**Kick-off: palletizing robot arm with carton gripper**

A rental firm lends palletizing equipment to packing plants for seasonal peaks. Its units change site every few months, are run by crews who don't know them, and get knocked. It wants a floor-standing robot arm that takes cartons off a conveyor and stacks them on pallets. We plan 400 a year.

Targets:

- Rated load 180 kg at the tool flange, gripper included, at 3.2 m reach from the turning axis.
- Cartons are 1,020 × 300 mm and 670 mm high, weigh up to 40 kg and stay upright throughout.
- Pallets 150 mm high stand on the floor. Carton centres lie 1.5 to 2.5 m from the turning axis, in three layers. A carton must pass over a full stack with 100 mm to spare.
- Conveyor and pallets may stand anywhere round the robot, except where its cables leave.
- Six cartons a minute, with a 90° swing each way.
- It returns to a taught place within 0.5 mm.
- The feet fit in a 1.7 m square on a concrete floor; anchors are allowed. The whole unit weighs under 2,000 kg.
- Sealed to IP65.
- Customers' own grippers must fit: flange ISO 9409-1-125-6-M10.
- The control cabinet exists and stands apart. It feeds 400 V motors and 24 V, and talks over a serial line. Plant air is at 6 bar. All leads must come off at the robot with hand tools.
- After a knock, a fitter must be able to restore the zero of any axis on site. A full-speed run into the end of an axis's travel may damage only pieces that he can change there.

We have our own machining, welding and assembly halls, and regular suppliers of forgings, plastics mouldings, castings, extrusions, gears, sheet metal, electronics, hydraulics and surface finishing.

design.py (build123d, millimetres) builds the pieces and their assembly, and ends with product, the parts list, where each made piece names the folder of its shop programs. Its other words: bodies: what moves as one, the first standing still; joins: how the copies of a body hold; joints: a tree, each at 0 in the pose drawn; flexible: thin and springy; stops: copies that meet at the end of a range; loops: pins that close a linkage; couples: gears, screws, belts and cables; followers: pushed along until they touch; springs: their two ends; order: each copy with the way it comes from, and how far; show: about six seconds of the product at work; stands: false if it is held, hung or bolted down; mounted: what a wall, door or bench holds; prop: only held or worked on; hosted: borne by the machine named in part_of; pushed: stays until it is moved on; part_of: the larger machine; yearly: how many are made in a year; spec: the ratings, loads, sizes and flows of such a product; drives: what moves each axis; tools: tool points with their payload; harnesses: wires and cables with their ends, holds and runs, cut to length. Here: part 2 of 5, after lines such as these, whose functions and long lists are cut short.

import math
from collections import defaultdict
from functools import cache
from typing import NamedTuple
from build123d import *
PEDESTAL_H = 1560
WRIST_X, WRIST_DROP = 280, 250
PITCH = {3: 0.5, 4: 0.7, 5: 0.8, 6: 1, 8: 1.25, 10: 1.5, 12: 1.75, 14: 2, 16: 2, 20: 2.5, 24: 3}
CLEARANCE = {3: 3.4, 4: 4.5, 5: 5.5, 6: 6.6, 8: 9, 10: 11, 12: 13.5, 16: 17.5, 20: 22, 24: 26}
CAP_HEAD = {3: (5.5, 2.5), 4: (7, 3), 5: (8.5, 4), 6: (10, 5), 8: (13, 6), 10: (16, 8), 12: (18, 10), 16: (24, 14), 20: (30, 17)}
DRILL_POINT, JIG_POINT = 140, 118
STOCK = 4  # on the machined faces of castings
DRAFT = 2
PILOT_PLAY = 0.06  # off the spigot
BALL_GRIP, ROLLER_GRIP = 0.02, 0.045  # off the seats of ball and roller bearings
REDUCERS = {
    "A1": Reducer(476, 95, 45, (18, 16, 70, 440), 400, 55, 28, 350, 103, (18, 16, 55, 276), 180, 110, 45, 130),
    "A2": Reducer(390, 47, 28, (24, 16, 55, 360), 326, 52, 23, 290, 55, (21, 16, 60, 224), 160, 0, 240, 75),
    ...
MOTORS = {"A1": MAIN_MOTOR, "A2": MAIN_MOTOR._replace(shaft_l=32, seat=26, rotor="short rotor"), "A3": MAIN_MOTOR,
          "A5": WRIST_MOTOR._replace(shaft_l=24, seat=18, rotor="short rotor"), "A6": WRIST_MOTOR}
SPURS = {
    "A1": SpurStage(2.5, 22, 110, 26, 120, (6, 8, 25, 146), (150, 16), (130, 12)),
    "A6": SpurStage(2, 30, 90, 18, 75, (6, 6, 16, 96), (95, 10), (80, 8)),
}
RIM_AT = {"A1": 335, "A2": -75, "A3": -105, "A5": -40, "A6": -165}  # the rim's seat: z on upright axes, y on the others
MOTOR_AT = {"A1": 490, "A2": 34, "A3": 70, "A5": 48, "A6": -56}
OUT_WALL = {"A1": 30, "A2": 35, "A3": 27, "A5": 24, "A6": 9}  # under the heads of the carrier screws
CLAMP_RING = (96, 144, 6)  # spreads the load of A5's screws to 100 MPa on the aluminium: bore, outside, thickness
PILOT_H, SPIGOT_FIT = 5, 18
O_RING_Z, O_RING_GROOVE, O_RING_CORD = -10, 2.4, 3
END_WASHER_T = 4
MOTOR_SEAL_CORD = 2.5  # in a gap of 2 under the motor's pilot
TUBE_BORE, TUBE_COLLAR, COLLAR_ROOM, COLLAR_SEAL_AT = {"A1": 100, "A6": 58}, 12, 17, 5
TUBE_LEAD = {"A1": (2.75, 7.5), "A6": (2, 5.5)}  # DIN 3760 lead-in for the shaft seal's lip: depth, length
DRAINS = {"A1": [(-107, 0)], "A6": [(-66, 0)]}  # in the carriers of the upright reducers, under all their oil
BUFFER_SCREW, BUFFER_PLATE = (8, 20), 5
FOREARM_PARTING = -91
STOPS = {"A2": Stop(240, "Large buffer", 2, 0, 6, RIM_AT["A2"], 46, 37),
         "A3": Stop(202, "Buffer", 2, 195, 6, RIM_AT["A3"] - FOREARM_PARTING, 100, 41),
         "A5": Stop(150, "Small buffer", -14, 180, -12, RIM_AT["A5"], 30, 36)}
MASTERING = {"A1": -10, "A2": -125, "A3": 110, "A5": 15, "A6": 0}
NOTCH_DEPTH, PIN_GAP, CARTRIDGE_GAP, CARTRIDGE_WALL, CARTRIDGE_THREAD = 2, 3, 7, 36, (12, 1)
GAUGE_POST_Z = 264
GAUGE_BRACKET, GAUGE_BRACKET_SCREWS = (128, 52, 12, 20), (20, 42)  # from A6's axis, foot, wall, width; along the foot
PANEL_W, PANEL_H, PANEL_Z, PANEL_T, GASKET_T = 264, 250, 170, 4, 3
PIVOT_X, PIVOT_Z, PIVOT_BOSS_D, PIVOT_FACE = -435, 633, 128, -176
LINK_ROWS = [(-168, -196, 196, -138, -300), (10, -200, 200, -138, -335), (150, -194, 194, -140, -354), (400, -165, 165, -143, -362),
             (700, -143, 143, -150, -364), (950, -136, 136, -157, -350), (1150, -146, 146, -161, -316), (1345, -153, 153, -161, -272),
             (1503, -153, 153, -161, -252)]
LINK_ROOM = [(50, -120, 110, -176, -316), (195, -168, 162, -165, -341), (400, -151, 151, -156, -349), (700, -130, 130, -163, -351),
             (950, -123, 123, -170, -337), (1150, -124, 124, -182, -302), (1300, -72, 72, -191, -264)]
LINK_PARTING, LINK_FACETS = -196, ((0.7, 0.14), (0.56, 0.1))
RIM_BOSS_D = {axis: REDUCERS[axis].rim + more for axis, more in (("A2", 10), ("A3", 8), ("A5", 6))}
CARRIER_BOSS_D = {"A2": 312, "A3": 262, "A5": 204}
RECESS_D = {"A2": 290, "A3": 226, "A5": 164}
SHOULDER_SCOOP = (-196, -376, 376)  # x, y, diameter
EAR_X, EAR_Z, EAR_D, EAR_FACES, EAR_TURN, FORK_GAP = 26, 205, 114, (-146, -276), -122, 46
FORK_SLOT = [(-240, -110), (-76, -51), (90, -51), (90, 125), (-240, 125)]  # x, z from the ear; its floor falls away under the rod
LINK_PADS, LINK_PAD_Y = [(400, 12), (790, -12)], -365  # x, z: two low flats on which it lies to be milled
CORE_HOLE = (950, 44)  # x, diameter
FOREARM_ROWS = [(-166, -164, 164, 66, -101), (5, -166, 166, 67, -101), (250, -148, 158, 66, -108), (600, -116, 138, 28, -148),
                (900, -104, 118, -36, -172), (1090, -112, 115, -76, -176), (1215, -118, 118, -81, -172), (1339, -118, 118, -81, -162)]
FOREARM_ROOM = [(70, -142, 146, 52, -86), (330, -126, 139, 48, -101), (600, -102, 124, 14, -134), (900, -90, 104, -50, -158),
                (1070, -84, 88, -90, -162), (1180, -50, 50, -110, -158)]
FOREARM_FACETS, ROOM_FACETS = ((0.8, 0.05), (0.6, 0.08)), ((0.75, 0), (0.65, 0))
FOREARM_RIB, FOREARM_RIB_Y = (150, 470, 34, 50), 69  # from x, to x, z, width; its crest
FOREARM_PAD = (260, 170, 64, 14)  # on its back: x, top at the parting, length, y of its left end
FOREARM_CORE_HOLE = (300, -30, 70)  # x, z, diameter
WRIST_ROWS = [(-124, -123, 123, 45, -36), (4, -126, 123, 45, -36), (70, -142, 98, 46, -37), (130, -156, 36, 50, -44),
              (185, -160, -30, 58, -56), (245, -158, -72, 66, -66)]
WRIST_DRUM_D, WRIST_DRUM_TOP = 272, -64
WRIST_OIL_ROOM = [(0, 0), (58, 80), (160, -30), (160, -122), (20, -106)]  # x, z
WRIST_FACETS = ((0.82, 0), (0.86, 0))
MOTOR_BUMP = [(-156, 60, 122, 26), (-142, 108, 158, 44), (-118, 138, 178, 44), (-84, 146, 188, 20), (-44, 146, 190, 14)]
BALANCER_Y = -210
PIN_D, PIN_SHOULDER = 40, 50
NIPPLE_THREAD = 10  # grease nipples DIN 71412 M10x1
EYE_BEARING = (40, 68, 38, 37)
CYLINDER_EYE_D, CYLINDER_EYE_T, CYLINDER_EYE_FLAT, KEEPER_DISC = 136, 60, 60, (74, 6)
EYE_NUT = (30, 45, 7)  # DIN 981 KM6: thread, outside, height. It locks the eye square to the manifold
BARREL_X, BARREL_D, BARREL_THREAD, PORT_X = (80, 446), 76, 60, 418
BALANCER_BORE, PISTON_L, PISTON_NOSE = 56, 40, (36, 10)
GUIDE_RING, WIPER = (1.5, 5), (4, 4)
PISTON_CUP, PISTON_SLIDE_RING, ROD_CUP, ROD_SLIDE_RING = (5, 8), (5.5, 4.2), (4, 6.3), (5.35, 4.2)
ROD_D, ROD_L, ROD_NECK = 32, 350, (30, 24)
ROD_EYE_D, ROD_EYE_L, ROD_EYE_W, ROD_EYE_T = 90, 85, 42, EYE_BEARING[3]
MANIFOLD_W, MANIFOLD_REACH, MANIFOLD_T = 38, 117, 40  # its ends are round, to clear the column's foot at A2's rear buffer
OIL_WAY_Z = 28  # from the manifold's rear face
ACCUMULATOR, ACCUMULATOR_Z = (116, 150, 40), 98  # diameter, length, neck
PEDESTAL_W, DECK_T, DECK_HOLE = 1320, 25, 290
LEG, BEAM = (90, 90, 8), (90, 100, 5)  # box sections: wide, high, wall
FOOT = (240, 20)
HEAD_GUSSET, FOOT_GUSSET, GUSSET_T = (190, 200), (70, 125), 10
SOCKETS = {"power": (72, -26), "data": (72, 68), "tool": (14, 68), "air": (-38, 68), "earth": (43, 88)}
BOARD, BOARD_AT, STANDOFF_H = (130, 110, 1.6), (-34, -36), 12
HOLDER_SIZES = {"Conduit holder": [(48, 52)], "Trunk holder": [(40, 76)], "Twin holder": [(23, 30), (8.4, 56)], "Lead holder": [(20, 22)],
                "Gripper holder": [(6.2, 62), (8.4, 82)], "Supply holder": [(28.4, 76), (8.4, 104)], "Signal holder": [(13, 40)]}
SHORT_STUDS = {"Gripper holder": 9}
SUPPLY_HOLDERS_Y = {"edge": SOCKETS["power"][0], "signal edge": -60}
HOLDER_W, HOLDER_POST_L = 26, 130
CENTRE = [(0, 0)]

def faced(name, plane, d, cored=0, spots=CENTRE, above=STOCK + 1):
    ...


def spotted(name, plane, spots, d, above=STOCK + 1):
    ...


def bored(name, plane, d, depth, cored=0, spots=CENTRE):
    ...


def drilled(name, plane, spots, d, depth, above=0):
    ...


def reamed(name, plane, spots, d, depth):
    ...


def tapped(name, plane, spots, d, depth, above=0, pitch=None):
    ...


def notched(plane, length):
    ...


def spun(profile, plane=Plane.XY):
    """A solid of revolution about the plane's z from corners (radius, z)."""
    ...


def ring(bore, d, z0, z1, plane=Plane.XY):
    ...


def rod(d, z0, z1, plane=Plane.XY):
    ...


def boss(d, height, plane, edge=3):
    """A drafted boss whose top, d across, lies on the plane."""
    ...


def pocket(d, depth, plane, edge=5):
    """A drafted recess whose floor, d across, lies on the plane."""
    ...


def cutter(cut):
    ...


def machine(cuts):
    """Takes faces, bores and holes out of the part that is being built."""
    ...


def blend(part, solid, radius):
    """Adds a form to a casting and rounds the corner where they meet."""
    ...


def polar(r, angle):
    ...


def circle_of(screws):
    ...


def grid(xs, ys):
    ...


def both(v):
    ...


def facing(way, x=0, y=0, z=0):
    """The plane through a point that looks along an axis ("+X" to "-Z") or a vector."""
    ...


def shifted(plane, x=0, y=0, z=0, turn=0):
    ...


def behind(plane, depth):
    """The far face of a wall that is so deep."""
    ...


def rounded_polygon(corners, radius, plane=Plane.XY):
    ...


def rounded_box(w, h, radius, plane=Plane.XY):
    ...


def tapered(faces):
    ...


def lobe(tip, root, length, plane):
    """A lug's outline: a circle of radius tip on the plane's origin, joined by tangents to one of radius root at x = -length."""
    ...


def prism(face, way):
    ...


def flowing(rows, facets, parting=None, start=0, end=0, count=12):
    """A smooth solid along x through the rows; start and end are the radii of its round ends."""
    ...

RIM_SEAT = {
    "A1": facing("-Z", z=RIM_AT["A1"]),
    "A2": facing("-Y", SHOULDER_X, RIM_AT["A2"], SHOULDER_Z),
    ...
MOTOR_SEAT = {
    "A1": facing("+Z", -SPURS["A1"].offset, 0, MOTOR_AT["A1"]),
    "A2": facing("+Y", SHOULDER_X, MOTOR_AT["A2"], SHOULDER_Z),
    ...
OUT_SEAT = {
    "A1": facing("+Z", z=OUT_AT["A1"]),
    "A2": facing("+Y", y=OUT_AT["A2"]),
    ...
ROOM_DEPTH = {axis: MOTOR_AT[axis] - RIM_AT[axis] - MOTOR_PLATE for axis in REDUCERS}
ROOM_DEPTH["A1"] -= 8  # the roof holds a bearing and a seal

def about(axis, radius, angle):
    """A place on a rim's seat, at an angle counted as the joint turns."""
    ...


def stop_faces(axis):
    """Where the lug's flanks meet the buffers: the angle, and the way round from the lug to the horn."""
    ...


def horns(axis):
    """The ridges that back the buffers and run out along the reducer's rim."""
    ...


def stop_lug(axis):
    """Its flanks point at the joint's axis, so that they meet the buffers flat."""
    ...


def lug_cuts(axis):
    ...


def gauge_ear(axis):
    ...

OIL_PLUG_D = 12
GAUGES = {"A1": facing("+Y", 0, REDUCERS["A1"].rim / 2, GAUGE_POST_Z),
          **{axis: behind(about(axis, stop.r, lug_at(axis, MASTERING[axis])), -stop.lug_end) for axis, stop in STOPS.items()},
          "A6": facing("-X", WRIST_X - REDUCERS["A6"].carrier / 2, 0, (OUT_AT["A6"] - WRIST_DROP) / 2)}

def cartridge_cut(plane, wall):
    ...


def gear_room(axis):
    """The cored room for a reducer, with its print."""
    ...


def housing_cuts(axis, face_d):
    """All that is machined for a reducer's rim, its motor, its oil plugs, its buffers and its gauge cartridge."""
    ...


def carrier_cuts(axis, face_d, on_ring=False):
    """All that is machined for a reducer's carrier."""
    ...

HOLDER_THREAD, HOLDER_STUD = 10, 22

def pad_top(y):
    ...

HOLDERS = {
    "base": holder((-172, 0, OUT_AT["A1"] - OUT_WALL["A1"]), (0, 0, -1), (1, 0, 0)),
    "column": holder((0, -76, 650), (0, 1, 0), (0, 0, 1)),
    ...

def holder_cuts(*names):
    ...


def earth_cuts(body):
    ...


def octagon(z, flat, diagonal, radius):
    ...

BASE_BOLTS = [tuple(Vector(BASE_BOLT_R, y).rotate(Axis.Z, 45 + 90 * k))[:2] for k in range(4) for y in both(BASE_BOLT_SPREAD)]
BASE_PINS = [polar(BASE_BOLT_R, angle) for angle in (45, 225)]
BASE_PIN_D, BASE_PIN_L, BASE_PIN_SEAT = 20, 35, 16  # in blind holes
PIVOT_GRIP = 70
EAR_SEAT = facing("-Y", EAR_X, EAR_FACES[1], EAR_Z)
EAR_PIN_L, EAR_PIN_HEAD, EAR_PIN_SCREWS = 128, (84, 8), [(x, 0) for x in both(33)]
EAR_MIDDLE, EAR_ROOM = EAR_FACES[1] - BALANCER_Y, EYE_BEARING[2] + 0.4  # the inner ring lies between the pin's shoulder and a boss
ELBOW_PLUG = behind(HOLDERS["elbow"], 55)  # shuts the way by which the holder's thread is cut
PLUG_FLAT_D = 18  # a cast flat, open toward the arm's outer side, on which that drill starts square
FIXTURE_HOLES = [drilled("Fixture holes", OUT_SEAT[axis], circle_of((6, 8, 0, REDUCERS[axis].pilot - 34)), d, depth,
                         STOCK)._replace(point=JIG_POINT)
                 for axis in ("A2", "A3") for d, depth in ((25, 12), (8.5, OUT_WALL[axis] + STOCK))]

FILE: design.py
LINK_CUTS = [*carrier_cuts("A2", 324), *carrier_cuts("A3", 274), faced("Ear face", EAR_SEAT, EAR_PIN_HEAD[0] + 6, above=30),
             bored("Ear pin", EAR_SEAT, PIN_D, EAR_FACES[0] - EAR_FACES[1] + 2), tapped("Pin screws", EAR_SEAT, EAR_PIN_SCREWS, 6, 15),
             bored("Ear pin shoulder", EAR_SEAT, PIN_SHOULDER, EAR_ROOM / 2 - EAR_MIDDLE),
             *holder_cuts("shoulder"), *earth_cuts("link arm"), tapped("Elbow holder", ELBOW_PLUG, CENTRE, OIL_PLUG_D, 24, 1, 1.5),
             tapped("Elbow holder", behind(HOLDERS["elbow"], 28), CENTRE, HOLDER_THREAD, 32), *lug_cuts("A2"), *lug_cuts("A3")]


@cache
def link_outside():
    with BuildPart() as part:
        add(flowing(LINK_ROWS, LINK_FACETS, LINK_PARTING, start=168, end=153, count=44))
        add(boss(CARRIER_BOSS_D["A2"], 60, OUT_SEAT["A2"].offset(STOCK)))
        add(boss(CARRIER_BOSS_D["A3"], 40, OUT_SEAT["A3"].offset(STOCK)))
        inner, outer = EAR_FACES[0] - LINK_PARTING, EAR_FACES[1] - STOCK - LINK_PARTING
        ear = shifted(facing("+Y", EAR_X, LINK_PARTING, EAR_Z), turn=EAR_TURN)
        add(tapered([lobe(EAR_D / 2 - less, EAR_D / 2 + 34 - less, 120, ear.offset(z))
                     for z, less in ((inner, 9), (inner - 7, 2), (0, 0), (outer + 12, 3), (outer, 14))]))
        for x, z in LINK_PADS:
            add(tapered([rounded_box(70 + 3 * grow, 48 + grow, 14, facing("-Y", x, LINK_PAD_Y + down, z))
                         for down, grow in ((0, 0), (18, 40))]))
        for axis in ("A2", "A3"):
            blend(part, stop_lug(axis), 8)
        flat = shifted(facing((0, *polar(1, 90 + DRAFT)), *ELBOW_PLUG.offset(0.5).origin), turn=90)
        add(tapered([lobe(PLUG_FLAT_D / 2 + z / 5, PLUG_FLAT_D / 2 + z / 5 + 1, 20, flat.offset(z)) for z in (0, 20)]), mode=Mode.SUBTRACT)
    return part.part


@cache
def link_room():
    with BuildPart() as part:
        add(flowing(LINK_ROOM, LINK_FACETS, LINK_PARTING - 6))
        add(pocket(RECESS_D["A2"], 220, behind(OUT_SEAT["A2"], OUT_WALL["A2"] + 2)))
        add(pocket(RECESS_D["A3"], 160, behind(OUT_SEAT["A3"], OUT_WALL["A3"] + 2)))
        add(boss(22, 30, HOLDERS["elbow"], 1), mode=Mode.SUBTRACT)
        x, y, d = SHOULDER_SCOOP
        add(rod(d, -230, 230, facing("+Z", x, y)))
        extrude(rounded_polygon(FORK_SLOT, 20, facing("-Y", EAR_X, BALANCER_Y, EAR_Z)), FORK_GAP / 2, both=True)
        add(boss(PIN_SHOULDER - 2, 10, EAR_SEAT.offset(EAR_MIDDLE - EAR_ROOM / 2 + 2), 1), mode=Mode.SUBTRACT)
        add(rod(CORE_HOLE[1], 130, 220, facing("-Y", CORE_HOLE[0], 0, 12)))
    return [part.part]


def make_link_arm():
    with BuildPart() as part:
        add(link_outside())
        add(link_room(), mode=Mode.SUBTRACT)
        machine(LINK_CUTS + FIXTURE_HOLES)
    return part.part


# ================================================================ forearm
FOREARM_CUTS = [*housing_cuts("A3", REDUCERS["A3"].rim + 16), *carrier_cuts("A5", 212, on_ring=True), *holder_cuts("upper", "middle", "lower"),
                tapped("Lead holder", HOLDERS["top"], CENTRE, HOLDER_THREAD, HOLDER_STUD + 3), *lug_cuts("A5")]


@cache
def forearm_outside():
    with BuildPart() as part:
        add(flowing(FOREARM_ROWS, FOREARM_FACETS, FOREARM_PARTING, start=164, end=118, count=40))
        add(boss(RIM_BOSS_D["A3"], 17, RIM_SEAT["A3"].offset(STOCK)))
        blend(part, boss(244, 70, MOTOR_SEAT["A3"].offset(STOCK)), 3)
        add(boss(CARRIER_BOSS_D["A5"], 18, OUT_SEAT["A5"].offset(STOCK)))
        add([*horns("A3"), gauge_ear("A3")])
        hollow = behind(about("A3", STOPS["A3"].r - 14, stop_faces("A3")[1][0] + 17), 30)
        add(pocket(30, 120, hollow), mode=Mode.SUBTRACT)  # keeps the horn's walls even
        blend(part, stop_lug("A5"), 5)
        x, _, length, left = FOREARM_PAD
        flared = [(length / 2 + 20, 30), (-length / 2 - 20, 30), (-length / 2, 0), (length / 2, 0)]
        add(tapered([rounded_polygon(flared, 6, facing("+Y", x, y, pad_top(y))) for y in (FOREARM_PARTING - 4, FOREARM_PARTING, left)]))
        x0, x1, z, width = FOREARM_RIB
        blend(part, tapered([rounded_box(x1 - x0 + grow, width / 2 + grow, 10, facing("+Y", (x0 + x1) / 2, y, z))
                             for y, grow in ((36, 60), (FOREARM_RIB_Y, 0))]), 6)
    return part.part


@cache
def forearm_room():
    with BuildPart() as part:
        add(flowing(FOREARM_ROOM, ROOM_FACETS))
        rim = REDUCERS["A3"].rim / 2 + 2
        add(spun([(0, 0), (rim + 80, 0), (rim + 80, -16), (rim, -42), (rim - 19, -66), (rim - 19, -200), (0, -200)], RIM_SEAT["A3"]),
            mode=Mode.SUBTRACT)
        add(pocket(RECESS_D["A5"], 110, behind(OUT_SEAT["A5"], OUT_WALL["A5"] + 2)))
        x, z, d = FOREARM_CORE_HOLE
        add(rod(d, 60, 150, facing("-Y", x, 0, z)))
    return [part.part, gear_room("A3")]


def make_forearm():
    with BuildPart() as part:
        add(forearm_outside())
        add(forearm_room(), mode=Mode.SUBTRACT)
        machine(FOREARM_CUTS)
    return part.part


# ================================================================ wrist housing
BRACKET_SEAT = facing("-Z", WRIST_X - GAUGE_BRACKET[0], 0, RIM_AT["A6"])
BRACKET_SCREWS = [(-x, 0) for x in GAUGE_BRACKET_SCREWS]
WRIST_CUTS = [*housing_cuts("A5", REDUCERS["A5"].rim + 14), *housing_cuts("A6", WRIST_DRUM_D + 8), *holder_cuts("wrist"),
              faced("Bracket pad", shifted(BRACKET_SEAT, -GAUGE_BRACKET[1] / 2 - 4), 70), tapped("Bracket screws", BRACKET_SEAT, BRACKET_SCREWS, 8, 16)]


@cache
def wrist_outside():
    r, low, top = WRIST_DRUM_D / 2, RIM_AT["A6"] - STOCK, WRIST_DRUM_TOP
    with BuildPart() as part:
        add(flowing(WRIST_ROWS, WRIST_FACETS, 0, start=123, count=20))
        roof = lambda z: tapered([rounded_box(400, 2 * (z - abs(y) / 45 - low), 8, facing("-Y", WRIST_X, y, low)) for y in (-200, 0, 200)])
        drum = (rod(2 * r, low, 0, shifted(Plane.XY, WRIST_X, turn=180)) & roof(top + STOCK)).solid()
        add(drum.fillet(10, drum.edges().filter_by(GeomType.ELLIPSE)))
        add(boss(RIM_BOSS_D["A5"], 40, RIM_SEAT["A5"].offset(STOCK)))
        blend(part, boss(176, 40, MOTOR_SEAT["A5"].offset(STOCK)), 3)
        outlines = [rounded_polygon([(-w / 2 - 5, -50), (w / 2 + 5, -50), (w / 2, reach), (-w / 2, reach)], corner,
                                    facing("+Z", WRIST_X, 0, z)) for z, w, reach, corner in MOTOR_BUMP]
        add((Solid.make_loft([face.outer_wire()
                              for face in outlines]) & roof(MOTOR_AT["A6"] + 2 * STOCK)).solid().split(facing("+Y", y=-1)))
        pad = [rounded_box(GAUGE_BRACKET[1] + 12 - less, 40 - less, 4, facing("-Y", BRACKET_SEAT.origin.X - GAUGE_BRACKET[1] / 2 + 2, y, low + 20.5))
               for y, less in ((-14, 1), (0, 0), (14, 1))]
        add([*horns("A5"), gauge_ear("A5"), tapered(pad)])
    return part.part


@cache
def wrist_room():
    return [gear_room("A5") + prism(rounded_polygon(WRIST_OIL_ROOM, 14, facing("-Y", y=-4)), (0, 28, 0)), gear_room("A6")]


def make_wrist_housing():
    with BuildPart() as part:
        add(wrist_outside())
        add(wrist_room(), mode=Mode.SUBTRACT)
        machine(WRIST_CUTS)
    return part.part


BRACKET_DROP = RIM_AT["A6"] - GAUGES["A6"].origin.Z
BRACKET_CUTS = [cartridge_cut(facing("+X", 0, -BRACKET_DROP, GAUGE_BRACKET[3] / 2), GAUGE_BRACKET[2]),
                drilled("Screws", facing("+Y", z=GAUGE_BRACKET[3] / 2), BRACKET_SCREWS, CLEARANCE[8], GAUGE_BRACKET[2] + 0.5)]


def bracket_blank():
    _, foot, wall, _ = GAUGE_BRACKET
    return rounded_polygon([(0, 0), (-foot, 0), (-foot, -wall), (-wall, -wall), (-wall, -BRACKET_DROP - 11), (0, -BRACKET_DROP - 11)], 1)


def make_gauge_bracket():
    return plate(bracket_blank(), GAUGE_BRACKET[3], BRACKET_CUTS)


# ================================================================ turned, cut and sawn pieces
class Turned(NamedTuple):
    """A round piece along z. outside and inside: (diameter, the z where it ends), from start upward."""
    start: float
    outside: list
    inside: list = []
    grooves: list = []  # diameter, from z, to z
    threads: list = []  # diameter, pitch, from z, to z, male
    edge: float = 1
    leads: dict = {}  # tapers that lead a seal on: (z of the edge, whether in the bore): depth, length

    @property
    def end(self):
        return self.outside[-1][1]

    def corners(self, inner=False):
        """The outer or inner profile (radius, z), with every proud edge chamfered."""
        steps, way, z0, points = self.inside if inner else self.outside, -1 if inner else 1, self.start, []
        for k, (d, z1) in enumerate(steps):
            rise = [way * (d - steps[n][0]) / 2 if 0 <= n < len(steps) else self.edge for n in (k - 1, k + 1)]
            a, b = (self.leads.get((z, inner), 2 * [min(r, self.edge)]) if r > 0 else (0, 0) for r, z in zip(rise, (z0, z1)))
            points += [(d / 2 - way * a[0], z0), (d / 2, z0 + a[1]), (d / 2, z1 - b[1]), (d / 2 - way * b[0], z1)]
            z0 = z1
        return list(dict.fromkeys((round(r, 4), round(z, 4)) for r, z in points)) or [(0, self.start), (0, self.end)]

    def size_at(self, z, inner=False):
        return next(d for d, end in (self.inside if inner else self.outside) if z < end)

    def is_inside(self, d, z0, z1):
        """Whether a groove opens into the bore."""
        return bool(self.inside) and 2 * d < sum(self.size_at((z0 + z1) / 2, inner) for inner in (False, True))

    def resized(self, diameters, inner=False):
        """The same with other diameters on some steps. Their tapers stay where they are."""
        side, leads = "inside" if inner else "outside", dict(self.leads)
        steps = [(None, self.start), *getattr(self, side)]
        for k, d in diameters.items():
            for edge in leads.keys() & {(steps[k][1], inner), (steps[k + 1][1], inner)}:
                leads[edge] = [size * (1 + abs(d - steps[k + 1][0]) / 2 / leads[edge][0]) for size in leads[edge]]
        return self._replace(leads=leads, **{side: [(diameters.get(k, d), z) for k, (d, z) in enumerate(steps[1:])]})


def turned(sizes, cuts=()):
    with BuildPart() as part:
        with BuildSketch(Plane.XZ):
            Polygon(*sizes.corners(), *sizes.corners(inner=True)[::-1], align=None)
        revolve(axis=Axis.Z)
        for d, z0, z1 in sizes.grooves:
            add(rod(d, z0, z1) if sizes.is_inside(d, z0, z1) else ring(d, sizes.size_at((z0 + z1) / 2), z0, z1), mode=Mode.SUBTRACT)
        machine(cuts)
    return part.part


def blank(outline, holes=(), windows=()):
    """A flat outline less round holes (diameter, places) and windows."""
    with BuildSketch() as sketch:
        add(outline)
        for d, spots in holes:
            with Locations(*spots):
                Circle(d / 2, mode=Mode.SUBTRACT)
        for window in windows:
            add(window, mode=Mode.SUBTRACT)
    return sketch.face()


def plate(face, thickness, cuts=()):
    with BuildPart() as part:
        extrude(face, thickness, dir=(0, 0, 1))
        machine(cuts)
    return part.part


def bar(sizes, cuts=()):
    with BuildPart() as part:
        Box(*sizes, align=(Align.CENTER, Align.CENTER, Align.MIN))
        machine(cuts)
    return part.part


def box_tube(w, h, wall, length):
    with BuildPart() as part:
        with BuildSketch():
            RectangleRounded(w, h, 2 * wall)
            RectangleRounded(w - 2 * wall, h - 2 * wall, wall, mode=Mode.SUBTRACT)
        extrude(amount=length)
    return part.part


def hexagon(flats, z0, z1, plane=Plane.XY):
    return plane.location * prism(Face(Wire.make_polygon([(*polar(flats / math.sqrt(3), 60 * k), z0) for k in range(6)])), (0, 0, z1 - z0))


def block(xs, ys, zs):
    return Solid.make_box(xs[1] - xs[0], ys[1] - ys[0], zs[1] - zs[0], Plane((xs[0], ys[0], zs[0])))


def rods(d, z0, z1, spots, plane=Plane.XY):
    return [rod(d, z0, z1, shifted(plane, x, y)) for x, y in spots]


def built(solids, less=()):
    """A bought part, from its plain outer forms and its holes."""
    with BuildPart() as part:
        add(solids)
        if less:
            add(less, mode=Mode.SUBTRACT)
    return part.part


def thread(d, z0, z1, male=True, pitch=None, plane=Plane.XY, spots=CENTRE):
    return [{"male": male, "d": d, "pitch": pitch or PITCH[d], "from": plane.from_local_coords((x, y, z0)),
             "to": plane.from_local_coords((x, y, z1))} for x, y in spots]


def threads_of(sizes=None, cuts=()):
    own = [t for d, pitch, z0, z1, male in (sizes.threads if sizes else ()) for t in thread(d, z0, z1, male, pitch)]
    return own + [t for cut in cuts if cut.kind == "tap" for t in thread(cut.d, 0, -cut.depth, False, cut.pitch, cut.plane, cut.spots)]


# ================================================================ standard parts
def make_cap_screw(d, length):
    head, key = CAP_HEAD[d]
    return built(spun([(0, -length), (d / 2 - 0.6, -length), (d / 2, 0.6 - length), (d / 2, 0), (head / 2, 0), (head / 2, 0.9 * d),
                       (0.44 * head, d), (0, d)]), hexagon(key, 0.45 * d, d))


def make_hex_bolt(d, length):
    return built([rod(d, -length, 0), hexagon(1.5 * d, 0, 0.625 * d)])


def make_anchor():
    """What stands above the floor; the length in the concrete is left out"""
    return built([rod(20, -FOOT[1], 28), rod(37, 0, 3), hexagon(30, 3, 21)])


def make_o_ring(bore, cord):
    return built(Solid.make_torus((bore + cord) / 2, cord / 2))


def make_ring(bore, d, width):
    return built(ring(bore, d, 0, width))


def make_dowel(d, length):
    return turned(Turned(0, [(d, length)]))


def make_flat_sided_pin():
    """Its flats look along x, toward the round pin."""
    return built(make_dowel(BASE_PIN_D, BASE_PIN_L),
                 [block((x - 3, x + 3), both(BASE_PIN_D), (BASE_PIN_SEAT, BASE_PIN_L)) for x in both(BASE_PIN_D / 2 - 3)])


def lip_ring(bore, d, width):
    r0, r1 = bore / 2, d / 2
    return built(spun([(r1, 0), (r1, width), (r0 + 1, width), (r0, 2), (r0 + 2.5, 1), (r0 + 3, width - 2.5), (r1 - 2, width - 2.5),
                       (r1 - 2, 0)]))


def make_screw_plug():
    return built(rod(OIL_PLUG_D, -10, 0), hexagon(6, -5, 0))


def make_buffer(wide, high, long):
    """A polyurethane block, bonded to the steel plate by which it is screwed on."""
    return built(tapered([rounded_box(wide - less, high - less, 6, Plane.XY.offset(z)) for z, less in ((0, 0), (BUFFER_PLATE, 0), (long, 4))]),
                 [rod(CLEARANCE[BUFFER_SCREW[0]], 0, BUFFER_PLATE), rod(CAP_HEAD[BUFFER_SCREW[0]][0] + 2, BUFFER_PLATE, long)])


def make_gauge_cartridge():
    """It stands over its notch, z = 0. The gauge is screwed onto its tail."""
    collar = CARTRIDGE_GAP + CARTRIDGE_WALL + 7
    return built([rod(CARTRIDGE_THREAD[0], CARTRIDGE_GAP - 1, collar), hexagon(14, collar, collar + 5), rod(10, collar, collar + 14)],
                 [rod(4.06, 0, collar + 14), rod(6.1, 20, 34)])


def make_gauge_pin():
    return built([spun([(0, PIN_GAP), (2, PIN_GAP + 3), (2, 70), (0, 70)]), rod(6, 30, 34)])


def make_holder(name):
    (bore, stand), *_ = eyes = HOLDER_SIZES[name]
    ears = block(both(9), both(bore / 2 + 15), (stand - 8, stand + 8))
    return built([rod(HOLDER_THREAD, -SHORT_STUDS.get(name, HOLDER_STUD), 0), hexagon(17, 0, stand - bore / 2), ears,
                  *(rod(d + 14, *both(HOLDER_W / 2), facing("+X", z=z)) for d, z in eyes)],
                 [rod(d, -20, 20, facing("+X", z=z)) for d, z in eyes])


HOLDER_POST = Turned(-HOLDER_STUD, [(HOLDER_THREAD, 0), (18, HOLDER_POST_L)], grooves=[(7.7, -3, 0)],
                     threads=[(HOLDER_THREAD, 1.5, -HOLDER_STUD, -3, True)])
HOLDER_POST_CUTS = [tapped("Holder stud", facing("+Z", z=HOLDER_POST_L), CENTRE, HOLDER_THREAD, HOLDER_STUD + 3),
                    drilled("Tommy hole", facing("+X", 9, 0, 30), CENTRE, 6, 19)]


def make_holder_post():
    return turned(HOLDER_POST, HOLDER_POST_CUTS)


# ================================================================ cycloidal reducers; teeth and the discs' swing are left out
# Their ratio is 1 + RING_PINS x the crank gear's radius / the input gear's, and both are drawn at their pitch circles.
RING_PINS, KEY_PLAY = 60, 0.3


class Inside(NamedTuple):
    """The room inside a reducer."""
    race: int
    journal: float
    low: float
    high: float
    disc: int
    crank_r: float
    crank_d: int
    input_r: float  # of the hub
    pinion_r: float


def inside_of(axis):
    unit = REDUCERS[axis]
    race = unit.carrier // 16
    journal, low, high = unit.carrier / 2 - race, race + 3 - unit.depth, unit.rim_h - 12 - race
    input_r = SPURS[axis].sleeve / 2 + 4 if unit.tube else MOTORS[axis].shaft - 2
    crank_r = round((journal + input_r) / 2)
    return Inside(race, journal, low, high, (high - low) // 2 - 1, crank_r, round((journal - input_r) * 0.36), input_r,
                  crank_r / (1 + (unit.ratio - 1) / RING_PINS))


def thirds(radius, turn=0):
    return [polar(radius, turn + 120 * k) for k in range(3)]


def make_ring_housing(axis):
    unit, inner = REDUCERS[axis], inside_of(axis)
    bore, rim, spigot, body = unit.carrier / 2, unit.rim / 2, (unit.spigot - PILOT_PLAY) / 2, unit.spigot / 2 - STOCK - 2
    count, d, _, circle = unit.rim_screws
    with BuildPart() as part:
        add(spun([(bore, -unit.depth), (body, -unit.depth), (body, -SPIGOT_FIT), (spigot - 1, -SPIGOT_FIT), (spigot, 1 - SPIGOT_FIT),
                  (spigot, O_RING_Z - 2),
                  (unit.spigot / 2 - O_RING_GROOVE, O_RING_Z - 2), (unit.spigot / 2 - O_RING_GROOVE, O_RING_Z + 2), (spigot, O_RING_Z + 2),
                  (spigot, 0), (rim - 1, 0), (rim, 1),
                  (rim, unit.rim_h - 2), (rim - 2, unit.rim_h), (bore, unit.rim_h)]))
        with BuildSketch(Plane.XY.offset(unit.seat)):
            with PolarLocations(circle / 2 + 15, count, 180 / count):
                SlotCenterToCenter(30, CAP_HEAD[d][0] + 4)
        extrude(amount=unit.rim_h, mode=Mode.SUBTRACT)
        add(rods(CLEARANCE[d], 0, unit.seat, circle_of(unit.rim_screws)), mode=Mode.SUBTRACT)
        add(rods(inner.race / 2, inner.low, inner.high, [polar(bore, 360 * (k + 0.5) / RING_PINS) for k in range(RING_PINS)]))
        if axis == "A1":
            machine([notched(Plane(Rot(0, 0, MASTERING[axis] - 90) * Pos(rim, 0, RIM_AT[axis] - GAUGE_POST_Z) * Rot(0, 90, 0)), 30)])
    return part.part


def make_carrier(axis):
    unit, inner = REDUCERS[axis], inside_of(axis)
    face, pilot, top = unit.carrier / 2, (unit.pilot - PILOT_PLAY) / 2, unit.out + PILOT_H
    front = spun([(0, inner.high), (inner.journal, inner.high), (inner.journal, unit.rim_h + 1), (face, unit.rim_h + 1), (face, unit.out),
                  (pilot, unit.out), (pilot, top - 1), (pilot - 1, top), (0, top)])
    holes = [*rods(unit.out_screws[1], unit.out - carrier_thread(axis), unit.out, circle_of(unit.out_screws)),
             *rods(inner.crank_d, -unit.depth, inner.high + 6, thirds(inner.crank_r))]
    if unit.tube:
        (x, y), sump = DRAINS[axis][0], unit.rim_h - 9.5
        holes += [rod(unit.tube, inner.high, top), Pos(0, 0, top) * cutter(bored("Collar", Plane.XY, unit.tube + COLLAR_ROOM, TUBE_COLLAR - 1)),
                  *rods(OIL_PLUG_D, unit.out - 13, unit.out, DRAINS[axis]), *rods(8, inner.high, unit.out, DRAINS[axis]),
                  rod(5, 0, inner.journal + x, facing("-X", x, y, sump))]
    return built([front, ring(2 * inner.input_r + 4, 2 * inner.journal, -unit.depth, inner.low),
                  *rods(1.6 * inner.crank_d, inner.low, inner.high, thirds(inner.crank_r, 60))], holes)


def carrier_thread(axis):
    return REDUCERS[axis].out_screws[2] - OUT_WALL[axis] - CLAMP_RING[2] * (axis == "A5") + 4


def make_cycloid_disc(axis):
    unit, inner = REDUCERS[axis], inside_of(axis)
    lobe_h, step = inner.race / 10, 90 / (RING_PINS - 1)
    mean = unit.carrier / 2 - inner.race / 4 - lobe_h - 0.5
    arcs = [Edge.make_three_point_arc(polar(mean, 2 * k * step), polar(mean + lobe_h * (-1) ** k, (2 * k + 1) * step),
                                      polar(mean, (2 * k + 2) * step)) for k in range(2 * RING_PINS - 2)]
    return plate(blank(Face(Wire(arcs)),
                       [(2 * inner.input_r + 4, CENTRE), (inner.crank_d + 12, thirds(inner.crank_r)),
                        (1.6 * inner.crank_d + 5, thirds(inner.crank_r, 60))]), inner.disc)


def make_crankshaft(axis):
    unit, inner = REDUCERS[axis], inside_of(axis)
    throws = [rod(inner.crank_d + 9, z, z + inner.disc, shifted(Plane.XY, x))
              for x, z in ((1.5, inner.low), (-1.5, inner.high - inner.disc))]
    return built([rod(inner.crank_d, -unit.depth - 4, inner.high + 6), *throws,
                  rod(2 * (inner.crank_r - inner.pinion_r) - 0.1, 2 - unit.depth - unit.gears, -unit.depth - 3)])


def clamp_ring_blank():
    _, d, _, _ = out_screws = REDUCERS["A5"].out_screws
    return blank(Face(Wire.make_circle(CLAMP_RING[1] / 2)), [(CLAMP_RING[0], CENTRE), (d + 1, circle_of(out_screws))])


def make_clamp_ring():
    return plate(clamp_ring_blank(), CLAMP_RING[2])


def make_main_bearing(axis):
    return make_ring(2 * inside_of(axis).journal, REDUCERS[axis].carrier, inside_of(axis).race)


def make_lip_seal(axis):
    return lip_ring(2 * inside_of(axis).journal, REDUCERS[axis].carrier, 8)


def make_pilot_seal(axis):
    return make_o_ring(REDUCERS[axis].spigot - 2 * O_RING_GROOVE, O_RING_CORD)


def key_of(motor, z0, z1, play=0):
    return block((0, motor.shaft / 2 + motor.key_h + play), both(motor.key / 2), (z0, z1))


def shaft_end(axis):
    """Where the motor's shaft ends, in the reducer's frame."""
    return RIM_AT[axis] - MOTOR_AT[axis] + MOTORS[axis].shaft_l

def end_grip(axis):
    """What the screw in the motor's shaft clamps: a washer, or the input gear's end."""
    if axis in SPURS:
        return END_WASHER_T
    thread_l = MOTORS[axis].end_screw[1] - END_WASHER_T
    return 5 * math.ceil((thread_l - REDUCERS[axis].depth - 1 - shaft_end(axis)) / 5) - thread_l


def wheel_seat(axis):
    return -REDUCERS[axis].depth - REDUCERS[axis].gears - SPURS[axis].screws[1] - 2


def make_input_gear(axis):
    unit, inner, motor = REDUCERS[axis], inside_of(axis), MOTORS[axis]
    if not unit.tube:
        end = shaft_end(axis)
        return built([rod(2 * inner.input_r, end - motor.seat, end + 3), rod(2 * inner.pinion_r, end, end + end_grip(axis))],
                     [rod(motor.shaft, end - motor.seat, end), key_of(motor, end - motor.seat, end, KEY_PLAY),
                      rod(CLEARANCE[motor.end_screw[0]], end, 0)])
    spur, seat = SPURS[axis], wheel_seat(axis)
    return built([rod(spur.sleeve, -ROOM_DEPTH[axis] - spur.bearing[1] + 1, inner.high - 0.1),
                  rod(2 * inner.pinion_r, seat, -unit.depth - 2), rod(spur.screws[3] + 20, seat, -unit.depth - unit.gears)],
                 [rod(unit.tube + 2, -200, 200), *rods(spur.screws[1], seat, -unit.depth - unit.gears, circle_of(spur.screws))])


# ================================================================ spur stages and cable tubes of the hollow axes
# The teeth are finish-hobbed to DIN grade 6 in tempered steel and hardened by induction, which leaves the body cold
# and costs them one grade. Their flanks are not ground
BACKLASH = 0.05


def gear_outline(module, teeth):
    pitch_r = module * teeth / 2
    base, root, tip = pitch_r * math.cos(math.radians(20)), pitch_r - 1.25 * module, pitch_r + module
    involute = lambda r: math.tan(math.acos(min(1, base / r))) - math.acos(min(1, base / r))
    half = lambda r: math.degrees((math.pi * module / 2 - BACKLASH) / 2 / pitch_r + involute(pitch_r) - involute(r))
    edges, foot = [], max(base, root)
    for k in range(teeth):
        at = lambda r, side, n=k: polar(r, 360 * n / teeth + side * half(r))
        for side in both(1):
            edges.append(Edge.make_three_point_arc(at(foot, side), at((foot + tip) / 2, side), at(tip, side)))
            if foot > root:
                edges.append(Edge.make_line(at(root, side), at(foot, side)))
        edges += [Edge.make_line(at(tip, -1), at(tip, 1)), Edge.make_line(at(root, 1), at(root, -1, k + 1))]
    return Face(Wire(edges))


def pinion_sizes(axis):
    spur, motor = SPURS[axis], MOTORS[axis]
    return Turned(0, [(spur.module * (spur.pinion + 2), motor.seat)], [(motor.shaft, motor.seat)], edge=0.5)


def keyway_of(axis):
    return MOTORS[axis].key, MOTORS[axis].shaft / 2 + MOTORS[axis].key_h + KEY_PLAY


def wheel_sizes(axis):
    spur = SPURS[axis]
    hub = ROOM_DEPTH[axis] + wheel_seat(axis) - 1  # clears the bearing, in which the sleeve floats
    return Turned(0, [(spur.module * (spur.wheel + 2), spur.width), (spur.sleeve + 8, hub)], [(spur.sleeve + 0.04, hub)], edge=0.5)


def wheel_cuts(axis):
    spur, spots, d = SPURS[axis], circle_of(SPURS[axis].screws), SPURS[axis].screws[1]
    return [drilled("Fixture holes", facing("+Z", z=spur.width), thirds(round(0.38 * spur.module * spur.wheel)), 8.5, spur.width + 0.5),
            drilled("Screws", facing("+Z", z=spur.width), spots, CLEARANCE[d], spur.width + 0.5),
            spotted("Counterbores", facing("+Z", z=spur.width - d - 2), spots, CAP_HEAD[d][0] + 1, above=d + 2)]


def tube_sizes(axis):
    unit = REDUCERS[axis]
    seat = unit.out + PILOT_H + 1 - TUBE_COLLAR
    start, top, collar = RIM_AT[axis] - MOTOR_AT[axis] - 14, seat + TUBE_COLLAR - 0.2, unit.tube + COLLAR_ROOM
    return Turned(start, [(unit.tube - 0.1, seat), (collar - 0.1, top)], [(TUBE_BORE[axis], top)],
                  [(collar - 2 * O_RING_GROOVE, seat + COLLAR_SEAL_AT - 2, seat + COLLAR_SEAL_AT + 2)], edge=0.6,
                  leads={(start, False): TUBE_LEAD[axis]})


def make_pinion(axis):
    with BuildPart() as part:
        add(turned(pinion_sizes(axis)))
        extrude(gear_outline(SPURS[axis].module, SPURS[axis].pinion), MOTORS[axis].seat, dir=(0, 0, 1), mode=Mode.INTERSECT)
        add(key_of(MOTORS[axis], 0, MOTORS[axis].seat, KEY_PLAY), mode=Mode.SUBTRACT)  # DIN 6885 keyway
    return part.part


def make_centre_gear(axis):
    with BuildPart() as part:
        add(turned(wheel_sizes(axis), wheel_cuts(axis)))
        extrude(gear_outline(SPURS[axis].module, SPURS[axis].wheel), wheel_sizes(axis).end, dir=(0, 0, 1), mode=Mode.INTERSECT)
    return part.part


def make_gear_bearing(axis):
    return make_ring(SPURS[axis].sleeve, *SPURS[axis].bearing)


def make_tube_seal(axis):
    return lip_ring(REDUCERS[axis].tube - 0.6, *SPURS[axis].seal)


def make_collar_seal(axis):
    return make_o_ring(REDUCERS[axis].tube + 12, O_RING_CORD)


def make_cable_tube(axis):
    return turned(tube_sizes(axis))


# ================================================================ servo motors
def motor_zones(motor):
    """Where stator, rear bearing, brake and resolver begin and end."""
    return {name: (round(a * motor.length), round(b * motor.length))
            for name, a, b in (("stator", 0.12, 0.6), ("shield", 0.63, 0.69), ("brake", 0.69, 0.82), ("resolver", 0.88, 0.97))}


def motor_sockets(motor):
    """The mouths of the angled M23 power socket and M17 resolver socket."""
    return [facing("-Y", motor.square / 2 + 18, -12, round(0.3 * motor.length) + z) for z in (0, 40)]


def chamfered_square(side, diagonal, z0, z1):
    return prism(octagon(z0, side / 2, diagonal, 4), (0, 0, z1 - z0))


def make_motor_housing(motor):
    side, zones, corner = motor.square, motor_zones(motor), motor.screws[3] / 2 - CAP_HEAD[motor.screws[1]][0] / 2 - 3
    cap, bearing = zones["brake"][1] + 8, 2 * motor.shaft + 14
    with BuildPart() as part:
        add(chamfered_square(side, motor.screws[3] / 2 + motor.screws[1], 0, motor.flange))
        add(rod(motor.pilot - PILOT_PLAY, 1 - PILOT_H, 0))
        add(chamfered_square(side - 6, corner - 3, motor.flange, cap))
        add([chamfered_square(side, corner, *span)
             for span in ((motor.flange, motor.flange + 22), (zones["stator"][1] - 24, zones["shield"][1]),
                          (zones["shield"][1] + 2, cap - 3))])
        add(tapered([octagon(z, r * side, r * side, 4) for z, r in ((cap, 0.37), (motor.length - 6, 0.36), (motor.length, 0.32))]))
        for x, y in circle_of((4, 0, 0, 2 * corner - 15)):  # heads of the tie screws
            add(rod(7, cap, cap + 4, shifted(Plane.XY, x, y)) - hexagon(3, cap + 1.5, cap + 4, shifted(Plane.XY, x, y)))
        for socket, d in zip(motor_sockets(motor), (26, 20)):
            add([rod(d, -16, 0, socket), socket.location * block((-22, d / 2 + 1), both(d / 2 + 1), (-16 - d, -15))])
        add([rod(0.86 * side, motor.flange + 4, zones["shield"][0]), rod(bearing, 6, zones["shield"][1]), rod(0.76 * side, *zones["brake"]),
             rod(0.42 * side, zones["brake"][1], zones["resolver"][1]), rod(motor.shaft + 7, -PILOT_H, 6),
             rod(motor.shaft + 22, -PILOT_H, 3),
             *rods(CLEARANCE[motor.screws[1]], 0, motor.flange, circle_of(motor.screws))], mode=Mode.SUBTRACT)
    return part.part


def make_stator(motor):
    (z0, z1), side = motor_zones(motor)["stator"], motor.square
    return built([ring(0.5 * side, 0.86 * side, z0 + 16, z1 - 16), ring(0.55 * side, 0.78 * side, z0, z1)])


def centre_hole(motor):
    d, length = motor.end_screw
    return d, 0.5 - motor.shaft_l, length - motor.shaft_l


def make_rotor(motor):
    zones, shoulder = motor_zones(motor), motor.seat - motor.shaft_l
    return built([rod(motor.shaft - 0.01, 0.5 - motor.shaft_l, shoulder), key_of(motor, 2 - motor.shaft_l, shoulder - 2),
                  rod(motor.shaft + 6, shoulder, zones["resolver"][1] - 2),
                  rod(0.5 * motor.square - 2, zones["stator"][0] + 16, zones["stator"][1] - 16),
                  rod(0.6 * motor.square, zones["brake"][0] + 1, zones["brake"][0] + 7)], rod(*centre_hole(motor)))


def make_end_washer(motor):
    return make_ring(CLEARANCE[motor.end_screw[0]], motor.shaft + 8, END_WASHER_T)


def make_motor_bearing(motor):
    return make_ring(motor.shaft + 6, 2 * motor.shaft + 14, 12)


def make_shaft_seal(motor):
    return lip_ring(motor.shaft + 6, motor.shaft + 22, 7)


def make_flange_seal(motor):
    return make_o_ring(motor.pilot - 2 * MOTOR_SEAL_CORD, MOTOR_SEAL_CORD)


def make_brake(motor):
    z0, z1 = motor_zones(motor)["brake"]
    return built(ring(motor.shaft + 12, 0.76 * motor.square, z0, z1), rod(0.64 * motor.square, z0, z0 + 8))


def make_resolver(motor):
    return built(ring(motor.shaft + 7, 0.42 * motor.square, *motor_zones(motor)["resolver"]))


# ================================================================ counterbalance: round pieces lie along z, from the pivot
THREAD_NECK = BARREL_THREAD - 3
BARREL = Turned(BARREL_X[0], [(BARREL_D, BARREL_X[1])],
                [(BARREL_THREAD, BARREL_X[0] + 26), (BALANCER_BORE, BARREL_X[1] - 26), (BARREL_THREAD, BARREL_X[1] - 4),
                 (THREAD_NECK + 2 * O_RING_GROOVE, BARREL_X[1])],
                [(BARREL_THREAD + 0.5, BARREL_X[0] + 21, BARREL_X[0] + 26), (BARREL_THREAD + 0.5, BARREL_X[1] - 26, BARREL_X[1] - 21)],
                [(BARREL_THREAD, 2, BARREL_X[0], BARREL_X[0] + 21, False), (BARREL_THREAD, 2, BARREL_X[1] - 21, BARREL_X[1] - 4, False)],
                leads={(BARREL_X[0] + 26, True): (1, 2.5)})
# The ports break into the relief of the gland's thread: the piston can't shut them, and its seals stay behind them
BARREL_CUTS = [drilled("Oil port", facing(way, 0, side * BARREL_D / 2, PORT_X), CENTRE, 8, 12) for way, side in (("+Y", 1), ("-Y", -1))]
CAP_STUD = (CYLINDER_EYE_FLAT - 22, BARREL_X[0] - 10)
END_CAP = Turned(CAP_STUD[0], [(EYE_NUT[0], CAP_STUD[1]), (BARREL_D, BARREL_X[0]), (BARREL_THREAD, BARREL_X[0] + 20)],
                 grooves=[(EYE_NUT[0] - 2.3, CAP_STUD[1] - 3, CAP_STUD[1]), (THREAD_NECK, BARREL_X[0], BARREL_X[0] + 4)],
                 threads=[(EYE_NUT[0], 1.5, CAP_STUD[0], CAP_STUD[1] - 3, True), (BARREL_THREAD, 2, BARREL_X[0] + 4, BARREL_X[0] + 20, True)])
END_CAP_CUTS = [drilled("Recess", facing("+Z", z=END_CAP.end), CENTRE, PISTON_NOSE[0] + 2, PISTON_NOSE[1] + 1),
                drilled("Breather", facing("+Z", z=END_CAP.end), [(0, -23.5)], 4, 25),
                drilled("Breather", facing("-Y", 0, -BARREL_D / 2, BARREL_X[0] - 5), CENTRE, 5, 17),
                drilled("Hook spanner hole", facing("+Y", 0, BARREL_D / 2, BARREL_X[0] - 5), CENTRE, 5, 7)]
GLAND_AT = BARREL_X[1]
# From the oil outward, piston and gland each have two seals in a row: the ring, where its groove begins, the groove.
PISTON_RINGS = [("Piston guide ring", -8, GUIDE_RING), ("Piston seal", -19, PISTON_CUP), ("Piston slide ring", -27.2, PISTON_SLIDE_RING),
                ("Piston guide ring", -35, GUIDE_RING)]
ROD_RINGS = [("Rod guide ring", GLAND_AT - 18, GUIDE_RING), ("Rod slide ring", GLAND_AT - 10, ROD_SLIDE_RING),
             ("Rod seal", GLAND_AT - 1, ROD_CUP), ("Rod wiper", GLAND_AT + 11, WIPER)]
GLAND = Turned(GLAND_AT - 21, [(BARREL_THREAD, GLAND_AT), (BARREL_D - 2, GLAND_AT + 8), (50, GLAND_AT + 18)],
               [(ROD_D + 0.25, GLAND_AT + 18)],
               [(THREAD_NECK, GLAND_AT - 4, GLAND_AT), *((ROD_D + 2 * deep, z, z + wide) for _, z, (deep, wide) in ROD_RINGS)],
               [(BARREL_THREAD, 2, GLAND_AT - 21, GLAND_AT - 4, True)])
GLAND_CUTS = [drilled("Pin spanner holes", facing("+Z", z=GLAND_AT + 8), grid(both(31), [0]), 5, 4)]
PISTON_RING_D = BALANCER_BORE - 0.08
PISTON = Turned(-PISTON_L - PISTON_NOSE[1], [(PISTON_NOSE[0], -PISTON_L), (BALANCER_BORE - 0.3, 0)],
                grooves=[(PISTON_RING_D - 2 * deep, z, z + wide) for _, z, (deep, wide) in PISTON_RINGS])
PISTON_CUTS = [tapped("Rod thread", facing("+Z"), CENTRE, 24, 33, pitch=2)]  # blind, so that no oil passes it
PISTON_ROD_CUTS = [drilled("Tommy hole", facing("+X", ROD_NECK[0] / 2, 0, ROD_L - 14), CENTRE, 8, ROD_NECK[0] + 1)]
PISTON_ROD = Turned(-30, [(24, 0), (ROD_D - 0.08, ROD_L - ROD_NECK[1]), (ROD_NECK[0], ROD_L), (24, ROD_L + 30)],
                    grooves=[(21, -4, 0), (21, ROD_L, ROD_L + 4)], threads=[(24, 2, -30, -4, True), (24, 2, ROD_L + 4, ROD_L + 30, True)],
                    leads={(ROD_L - ROD_NECK[1], False): (0.96, 4)})
CYLINDER_EYE = Turned(-CYLINDER_EYE_T / 2, [(CYLINDER_EYE_D, CYLINDER_EYE_T / 2)],
                      [(EYE_BEARING[1] - 6, -EYE_BEARING[3] / 2), (EYE_BEARING[1] - ROLLER_GRIP, CYLINDER_EYE_T / 2)])
EYE_NIPPLE, PIN_NIPPLE = facing("-X", -CYLINDER_EYE_D / 2), facing("+Z", z=EAR_PIN_HEAD[1])
EYE_GREASE_CUTS = [tapped("Grease nipple", EYE_NIPPLE, CENTRE, NIPPLE_THREAD, 9, pitch=1),  # its way opens into the outer ring's groove
                   drilled("Grease way", EYE_NIPPLE, CENTRE, 5, (CYLINDER_EYE_D - EYE_BEARING[1]) / 2 + 1)]
CYLINDER_EYE_CUTS = [faced("Nut seat", facing("+X", CYLINDER_EYE_FLAT), 92, above=9),
                     tapped("Cap thread", facing("+X", CYLINDER_EYE_FLAT), CENTRE, EYE_NUT[0], 33, pitch=1.5)]
ROD_EYE_CUTS = [bored("Bearing seat", facing("+Z", z=ROD_EYE_T), EYE_BEARING[1] - ROLLER_GRIP, ROD_EYE_T + 0.5),
                tapped("Rod thread", facing("-X", -ROD_EYE_L, 0, ROD_EYE_T / 2), CENTRE, 24, 34, pitch=2)]
SPOT_FACE = 1.5  # for the seals of the ports, DIN 3852
GAUGE_SEAT = facing("-X", SPOT_FACE - MANIFOLD_W / 2, ACCUMULATOR_Z - 22, OIL_WAY_Z)
FILL_SEAT = facing("-X", SPOT_FACE - MANIFOLD_W / 2, 22 - ACCUMULATOR_Z, OIL_WAY_Z)
MANIFOLD_ENDS = [facing(way, 0, side * MANIFOLD_REACH, OIL_WAY_Z) for way, side in (("+Y", 1), ("-Y", -1))]
ACCUMULATOR_PORTS = [(0, y) for y in both(ACCUMULATOR_Z)]
MANIFOLD_CUTS = [bored("Barrel seat", facing("-Z"), BARREL_D + 0.2, MANIFOLD_T + 0.5),
                 spotted("Accumulator seats", facing("-Z", z=SPOT_FACE), ACCUMULATOR_PORTS, 40, above=2),
                 tapped("Accumulator ports", facing("-Z", z=SPOT_FACE), ACCUMULATOR_PORTS, 18, 21, pitch=1.5),
                 *(spotted("Port seat", seat, CENTRE, 22, above=3) for seat in (GAUGE_SEAT, FILL_SEAT)),
                 *(drilled("Oil way", end, CENTRE, 9, MANIFOLD_REACH - BARREL_D / 2 + 1) for end in MANIFOLD_ENDS),
                 *(tapped("Port", seat, CENTRE, OIL_PLUG_D, 13, pitch=1.5) for seat in (*MANIFOLD_ENDS, GAUGE_SEAT, FILL_SEAT))]
PIVOT_COLLAR = PIVOT_FACE - BALANCER_Y - EYE_BEARING[2] / 2
PIVOT_PIN = Turned(-PIVOT_GRIP, [(PIN_D + 0.05, 0), (PIN_SHOULDER, PIVOT_COLLAR), (PIN_D - 0.02, PIVOT_COLLAR + EYE_BEARING[2] - 0.5)])
KEEPER_NOSE = (CYLINDER_EYE_T - EYE_BEARING[2]) / 2 + 1  # clamps the inner ring on the pin's collar
KEEPER = Turned(0, [(PIN_SHOULDER, KEEPER_NOSE), (KEEPER_DISC[0], KEEPER_NOSE + KEEPER_DISC[1])])
KEEPER_SCREWS = [(0, y) for y in both(10)]
PIVOT_PIN_CUTS = [tapped("Keeper screws", facing("+Z", z=PIVOT_PIN.end), KEEPER_SCREWS, 8, 17)]
KEEPER_CUTS = [drilled("Screws", facing("+Z", z=KEEPER.end), KEEPER_SCREWS, CLEARANCE[8], KEEPER.end + 0.5)]
EAR_PIN = Turned(-EAR_PIN_L, [(PIN_D - 0.02, EAR_MIDDLE + EAR_ROOM / 2), (PIN_SHOULDER - 0.03, 0), EAR_PIN_HEAD])
EAR_PIN_CUTS = [drilled("Screws", facing("+Z", z=EAR_PIN.end), EAR_PIN_SCREWS, CLEARANCE[6], EAR_PIN.end + 0.5),
                tapped("Grease nipple", PIN_NIPPLE, CENTRE, NIPPLE_THREAD, 9, pitch=1),
                drilled("Grease way", PIN_NIPPLE, CENTRE, 8, EAR_PIN.end - EAR_MIDDLE + 3),
                drilled("Grease way", facing("-X", -PIN_D / 2, 0, EAR_MIDDLE), CENTRE, 4, PIN_D / 2, 1)]  # to the inner ring's groove


def rod_eye_blank():
    with BuildSketch() as sketch:
        Circle(ROD_EYE_D / 2)
        Rectangle(ROD_EYE_L, ROD_EYE_W, align=(Align.MAX, Align.CENTER))
        fillet(sketch.vertices().filter_by_position(Axis.X, -ROD_EYE_D / 2, 0), 15)
    return sketch.face()


def manifold_blank():
    with BuildSketch() as sketch:
        Circle(BARREL_D / 2 + 14)
        SlotOverall(2 * MANIFOLD_REACH, MANIFOLD_W, rotation=90)
        fillet([v for v in sketch.vertices() if 10 < abs(v.Y) < BARREL_D], 12)
    return sketch.face()


def make_barrel():
    return turned(BARREL, BARREL_CUTS)


def make_end_cap():
    return turned(END_CAP, END_CAP_CUTS)


def make_gland():
    return turned(GLAND, GLAND_CUTS)


def make_piston():
    return turned(PISTON, PISTON_CUTS)


def make_piston_rod():
    return turned(PISTON_ROD, PISTON_ROD_CUTS)


def make_cylinder_eye():
    return turned(CYLINDER_EYE, CYLINDER_EYE_CUTS + EYE_GREASE_CUTS)


def make_rod_eye():
    return plate(rod_eye_blank(), ROD_EYE_T, ROD_EYE_CUTS)


def make_manifold():
    return plate(manifold_blank(), MANIFOLD_T, MANIFOLD_CUTS)


def make_pivot_pin():
    return turned(PIVOT_PIN, PIVOT_PIN_CUTS)


def make_ear_pin():
    return turned(EAR_PIN, EAR_PIN_CUTS)


def make_keeper():
    return turned(KEEPER, KEEPER_CUTS)


def make_eye_bearing():
    """Each ring has a grease groove, with holes to the rollers; the seals lie between the rings' faces."""
    r0, r1, inner, outer = (size / 2 for size in EYE_BEARING)
    half = [(r0 + 0.8, 1), (r0, 2), (r0, inner), (PIN_SHOULDER / 2, inner), (PIN_SHOULDER / 2, outer - 1), (r1 - 4, outer - 1),
            (r1 - 4, outer), (r1, outer), (r1, 2), (r1 - 0.8, 1)]
    return built(spun(half + [(r, -z) for r, z in half[::-1]]), rod(2, *both(r1), facing("+Y")))


def make_eye_nut():
    bore, d, height = EYE_NUT
    return built(ring(bore, d, 0, height), [Rot(0, 0, 90 * k) * block((d / 2 - 2, d), both(2.5), (0, height)) for k in range(4)])


def make_sliding_ring(d, groove, side, squeeze=0):
    """A ring that slides on the diameter d. Its groove lies outside (side 1) or inside (-1) of that; a seal's energiser is drawn free."""
    return make_ring(*sorted((d - side * squeeze, d + side * 2 * groove[0])), groove[1] - 0.2)


def make_cup_seal(d, groove, side, lips_up):
    """A U-ring, with its lips spread as they are when free."""
    (r0, r1), width = sorted((d / 2, d / 2 + side * groove[0])), groove[1] - 0.6
    profile = [(r0, 0), (r1, 0), (r1 + 0.25, width), (r1 - 1, width), ((r0 + r1) / 2, width / 2), (r0 + 1, width), (r0 - 0.25, width)]
    return built(spun([(r, z if lips_up else groove[1] - z) for r, z in profile]))


def make_accumulator():
    d, length, neck = ACCUMULATOR
    with BuildPart() as part:
        for wall, mode in ((0, Mode.ADD), (7, Mode.SUBTRACT)):
            shell = rod(d - 2 * wall, neck + wall, neck + length - wall)
            add(shell.fillet(d / 2 - 8 - wall, shell.edges().filter_by(GeomType.CIRCLE)), mode=mode)
        add([rod(18, -14, 0), hexagon(32, 0, 14), rod(28, 14, neck + 5), ring(d - 4, d + 2, neck + length / 2 - 3, neck + length / 2 + 3),
             hexagon(27, neck + length - 4, neck + length + 12)])
        add(rod(8, -14, neck + 10), mode=Mode.SUBTRACT)
    return part.part


def make_gauge():
    ticks = [Rot(0, 0, 27 * k - 45) * block((19, 25), both(0.6), (44.5, 46)) for k in range(11)]
    return built([rod(OIL_PLUG_D, -10, 0), hexagon(17, 0, 22), rod(63, 22, 48)], [rod(55, 45, 48), *ticks])


def make_grease_nipple():
    return built([rod(NIPPLE_THREAD, -5.5, 0), hexagon(11, 0, 3), spun([(0, 3), (2.9, 3), (2.4, 6.5), (3.25, 8.5), (2.2, 10.5), (0, 10.5)])])


def make_fill_valve():
    return built([rod(OIL_PLUG_D, -10, 0), hexagon(17, 0, 10), rod(20, 10, 32)])


def make_bellows():
    """Its cuffs grip the gland and the rod's end; the folds open from 40 to 318 mm."""
    length, count = BALANCER_L - ROD_EYE_L - GLAND_AT - 8, 61
    folds = [(17.2 if k % 2 else 22.5, 14 + (length - 18) * k / (count - 1)) for k in range(count)]
    cuff = [(ROD_D / 2 + 2.5, length), (ROD_NECK[0] / 2 - 0.3, length), (ROD_NECK[0] / 2 - 0.3, length - 2)]
    return built(spun([(26.3, 0), (26.3, 12), *folds, *cuff, *((r - 1, z) for r, z in folds[::-1]), (24.6, 11), (24.6, 0)]))


# ================================================================ pedestal
LEG_AT = (PEDESTAL_W - LEG[0]) / 2
LEG_L, BEAM_L = PEDESTAL_H - DECK_T - FOOT[1], PEDESTAL_W - 2 * LEG[0]
ANCHORS = grid(both(FOOT[0] / 2 - 32), both(FOOT[0] / 2 - 32))
DECK_CUTS = [tapped("Base bolts", facing("+Z", z=DECK_T), BASE_BOLTS, 24, DECK_T + 7),
             reamed("Locating pins", facing("+Z", z=DECK_T), BASE_PINS, BASE_PIN_D, BASE_PIN_SEAT)._replace(point=JIG_POINT),
             *(tapped("Holder stud", facing("-X", -PEDESTAL_W / 2, y, DECK_T / 2), CENTRE, HOLDER_THREAD, HOLDER_STUD + 3)
               for y in SUPPLY_HOLDERS_Y.values())]


def deck_blank():
    return blank(rounded_box(PEDESTAL_W, PEDESTAL_W, 12), [(DECK_HOLE, CENTRE)])


def foot_blank():
    return blank(rounded_box(FOOT[0], FOOT[0], 10), [(CLEARANCE[20], [*ANCHORS, *CENTRE])])  # the middle hole vents the leg


def gusset_blank(reach, height):
    return Face(Wire.make_polygon([(0, 0), (reach, 0), (reach, 14), (10, height), (0, height)]))


def make_deck():
    return plate(deck_blank(), DECK_T, DECK_CUTS)


def make_foot():
    return plate(foot_blank(), FOOT[1])


def make_leg():
    return box_tube(*LEG, LEG_L)


def make_beam():
    return box_tube(*BEAM, BEAM_L)


def make_head_gusset():
    return plate(gusset_blank(*HEAD_GUSSET), GUSSET_T)


def make_foot_gusset():
    return plate(gusset_blank(*FOOT_GUSSET), GUSSET_T)


# ================================================================ connector panel and resolver board
HOUSING_SCREWS = grid(both(16), both(65))  # size 24 B bulkhead housing
POWER_SCREWS = [(SOCKETS["power"][0] + x, SOCKETS["power"][1] + y) for x, y in HOUSING_SCREWS]
BOX_POSTS, BOARD_SCREWS = (grid(xs, both(BOARD[1] / 2 - 6)) for xs in (both(BOARD[0] / 2 - 6), [0]))
BOARD_HOLES = BOX_POSTS + BOARD_SCREWS
BOARD_PLUGS = grid(range(-55, 56, 22), [-35])
DATA_PINS = ["+24V", "DATA_A", "GND", "DATA_B"]
STANDOFFS = [(BOARD_AT[0] + x, BOARD_AT[1] + y) for x, y in BOARD_HOLES]
PANEL_FACE = facing("+Z", z=PANEL_T)
PANEL_CUTS = [tapped("Standoffs", PANEL_FACE, STANDOFFS, 4, PANEL_T + 2),
              tapped("Earth screw", PANEL_FACE, [SOCKETS["earth"]], 6, PANEL_T + 2)]
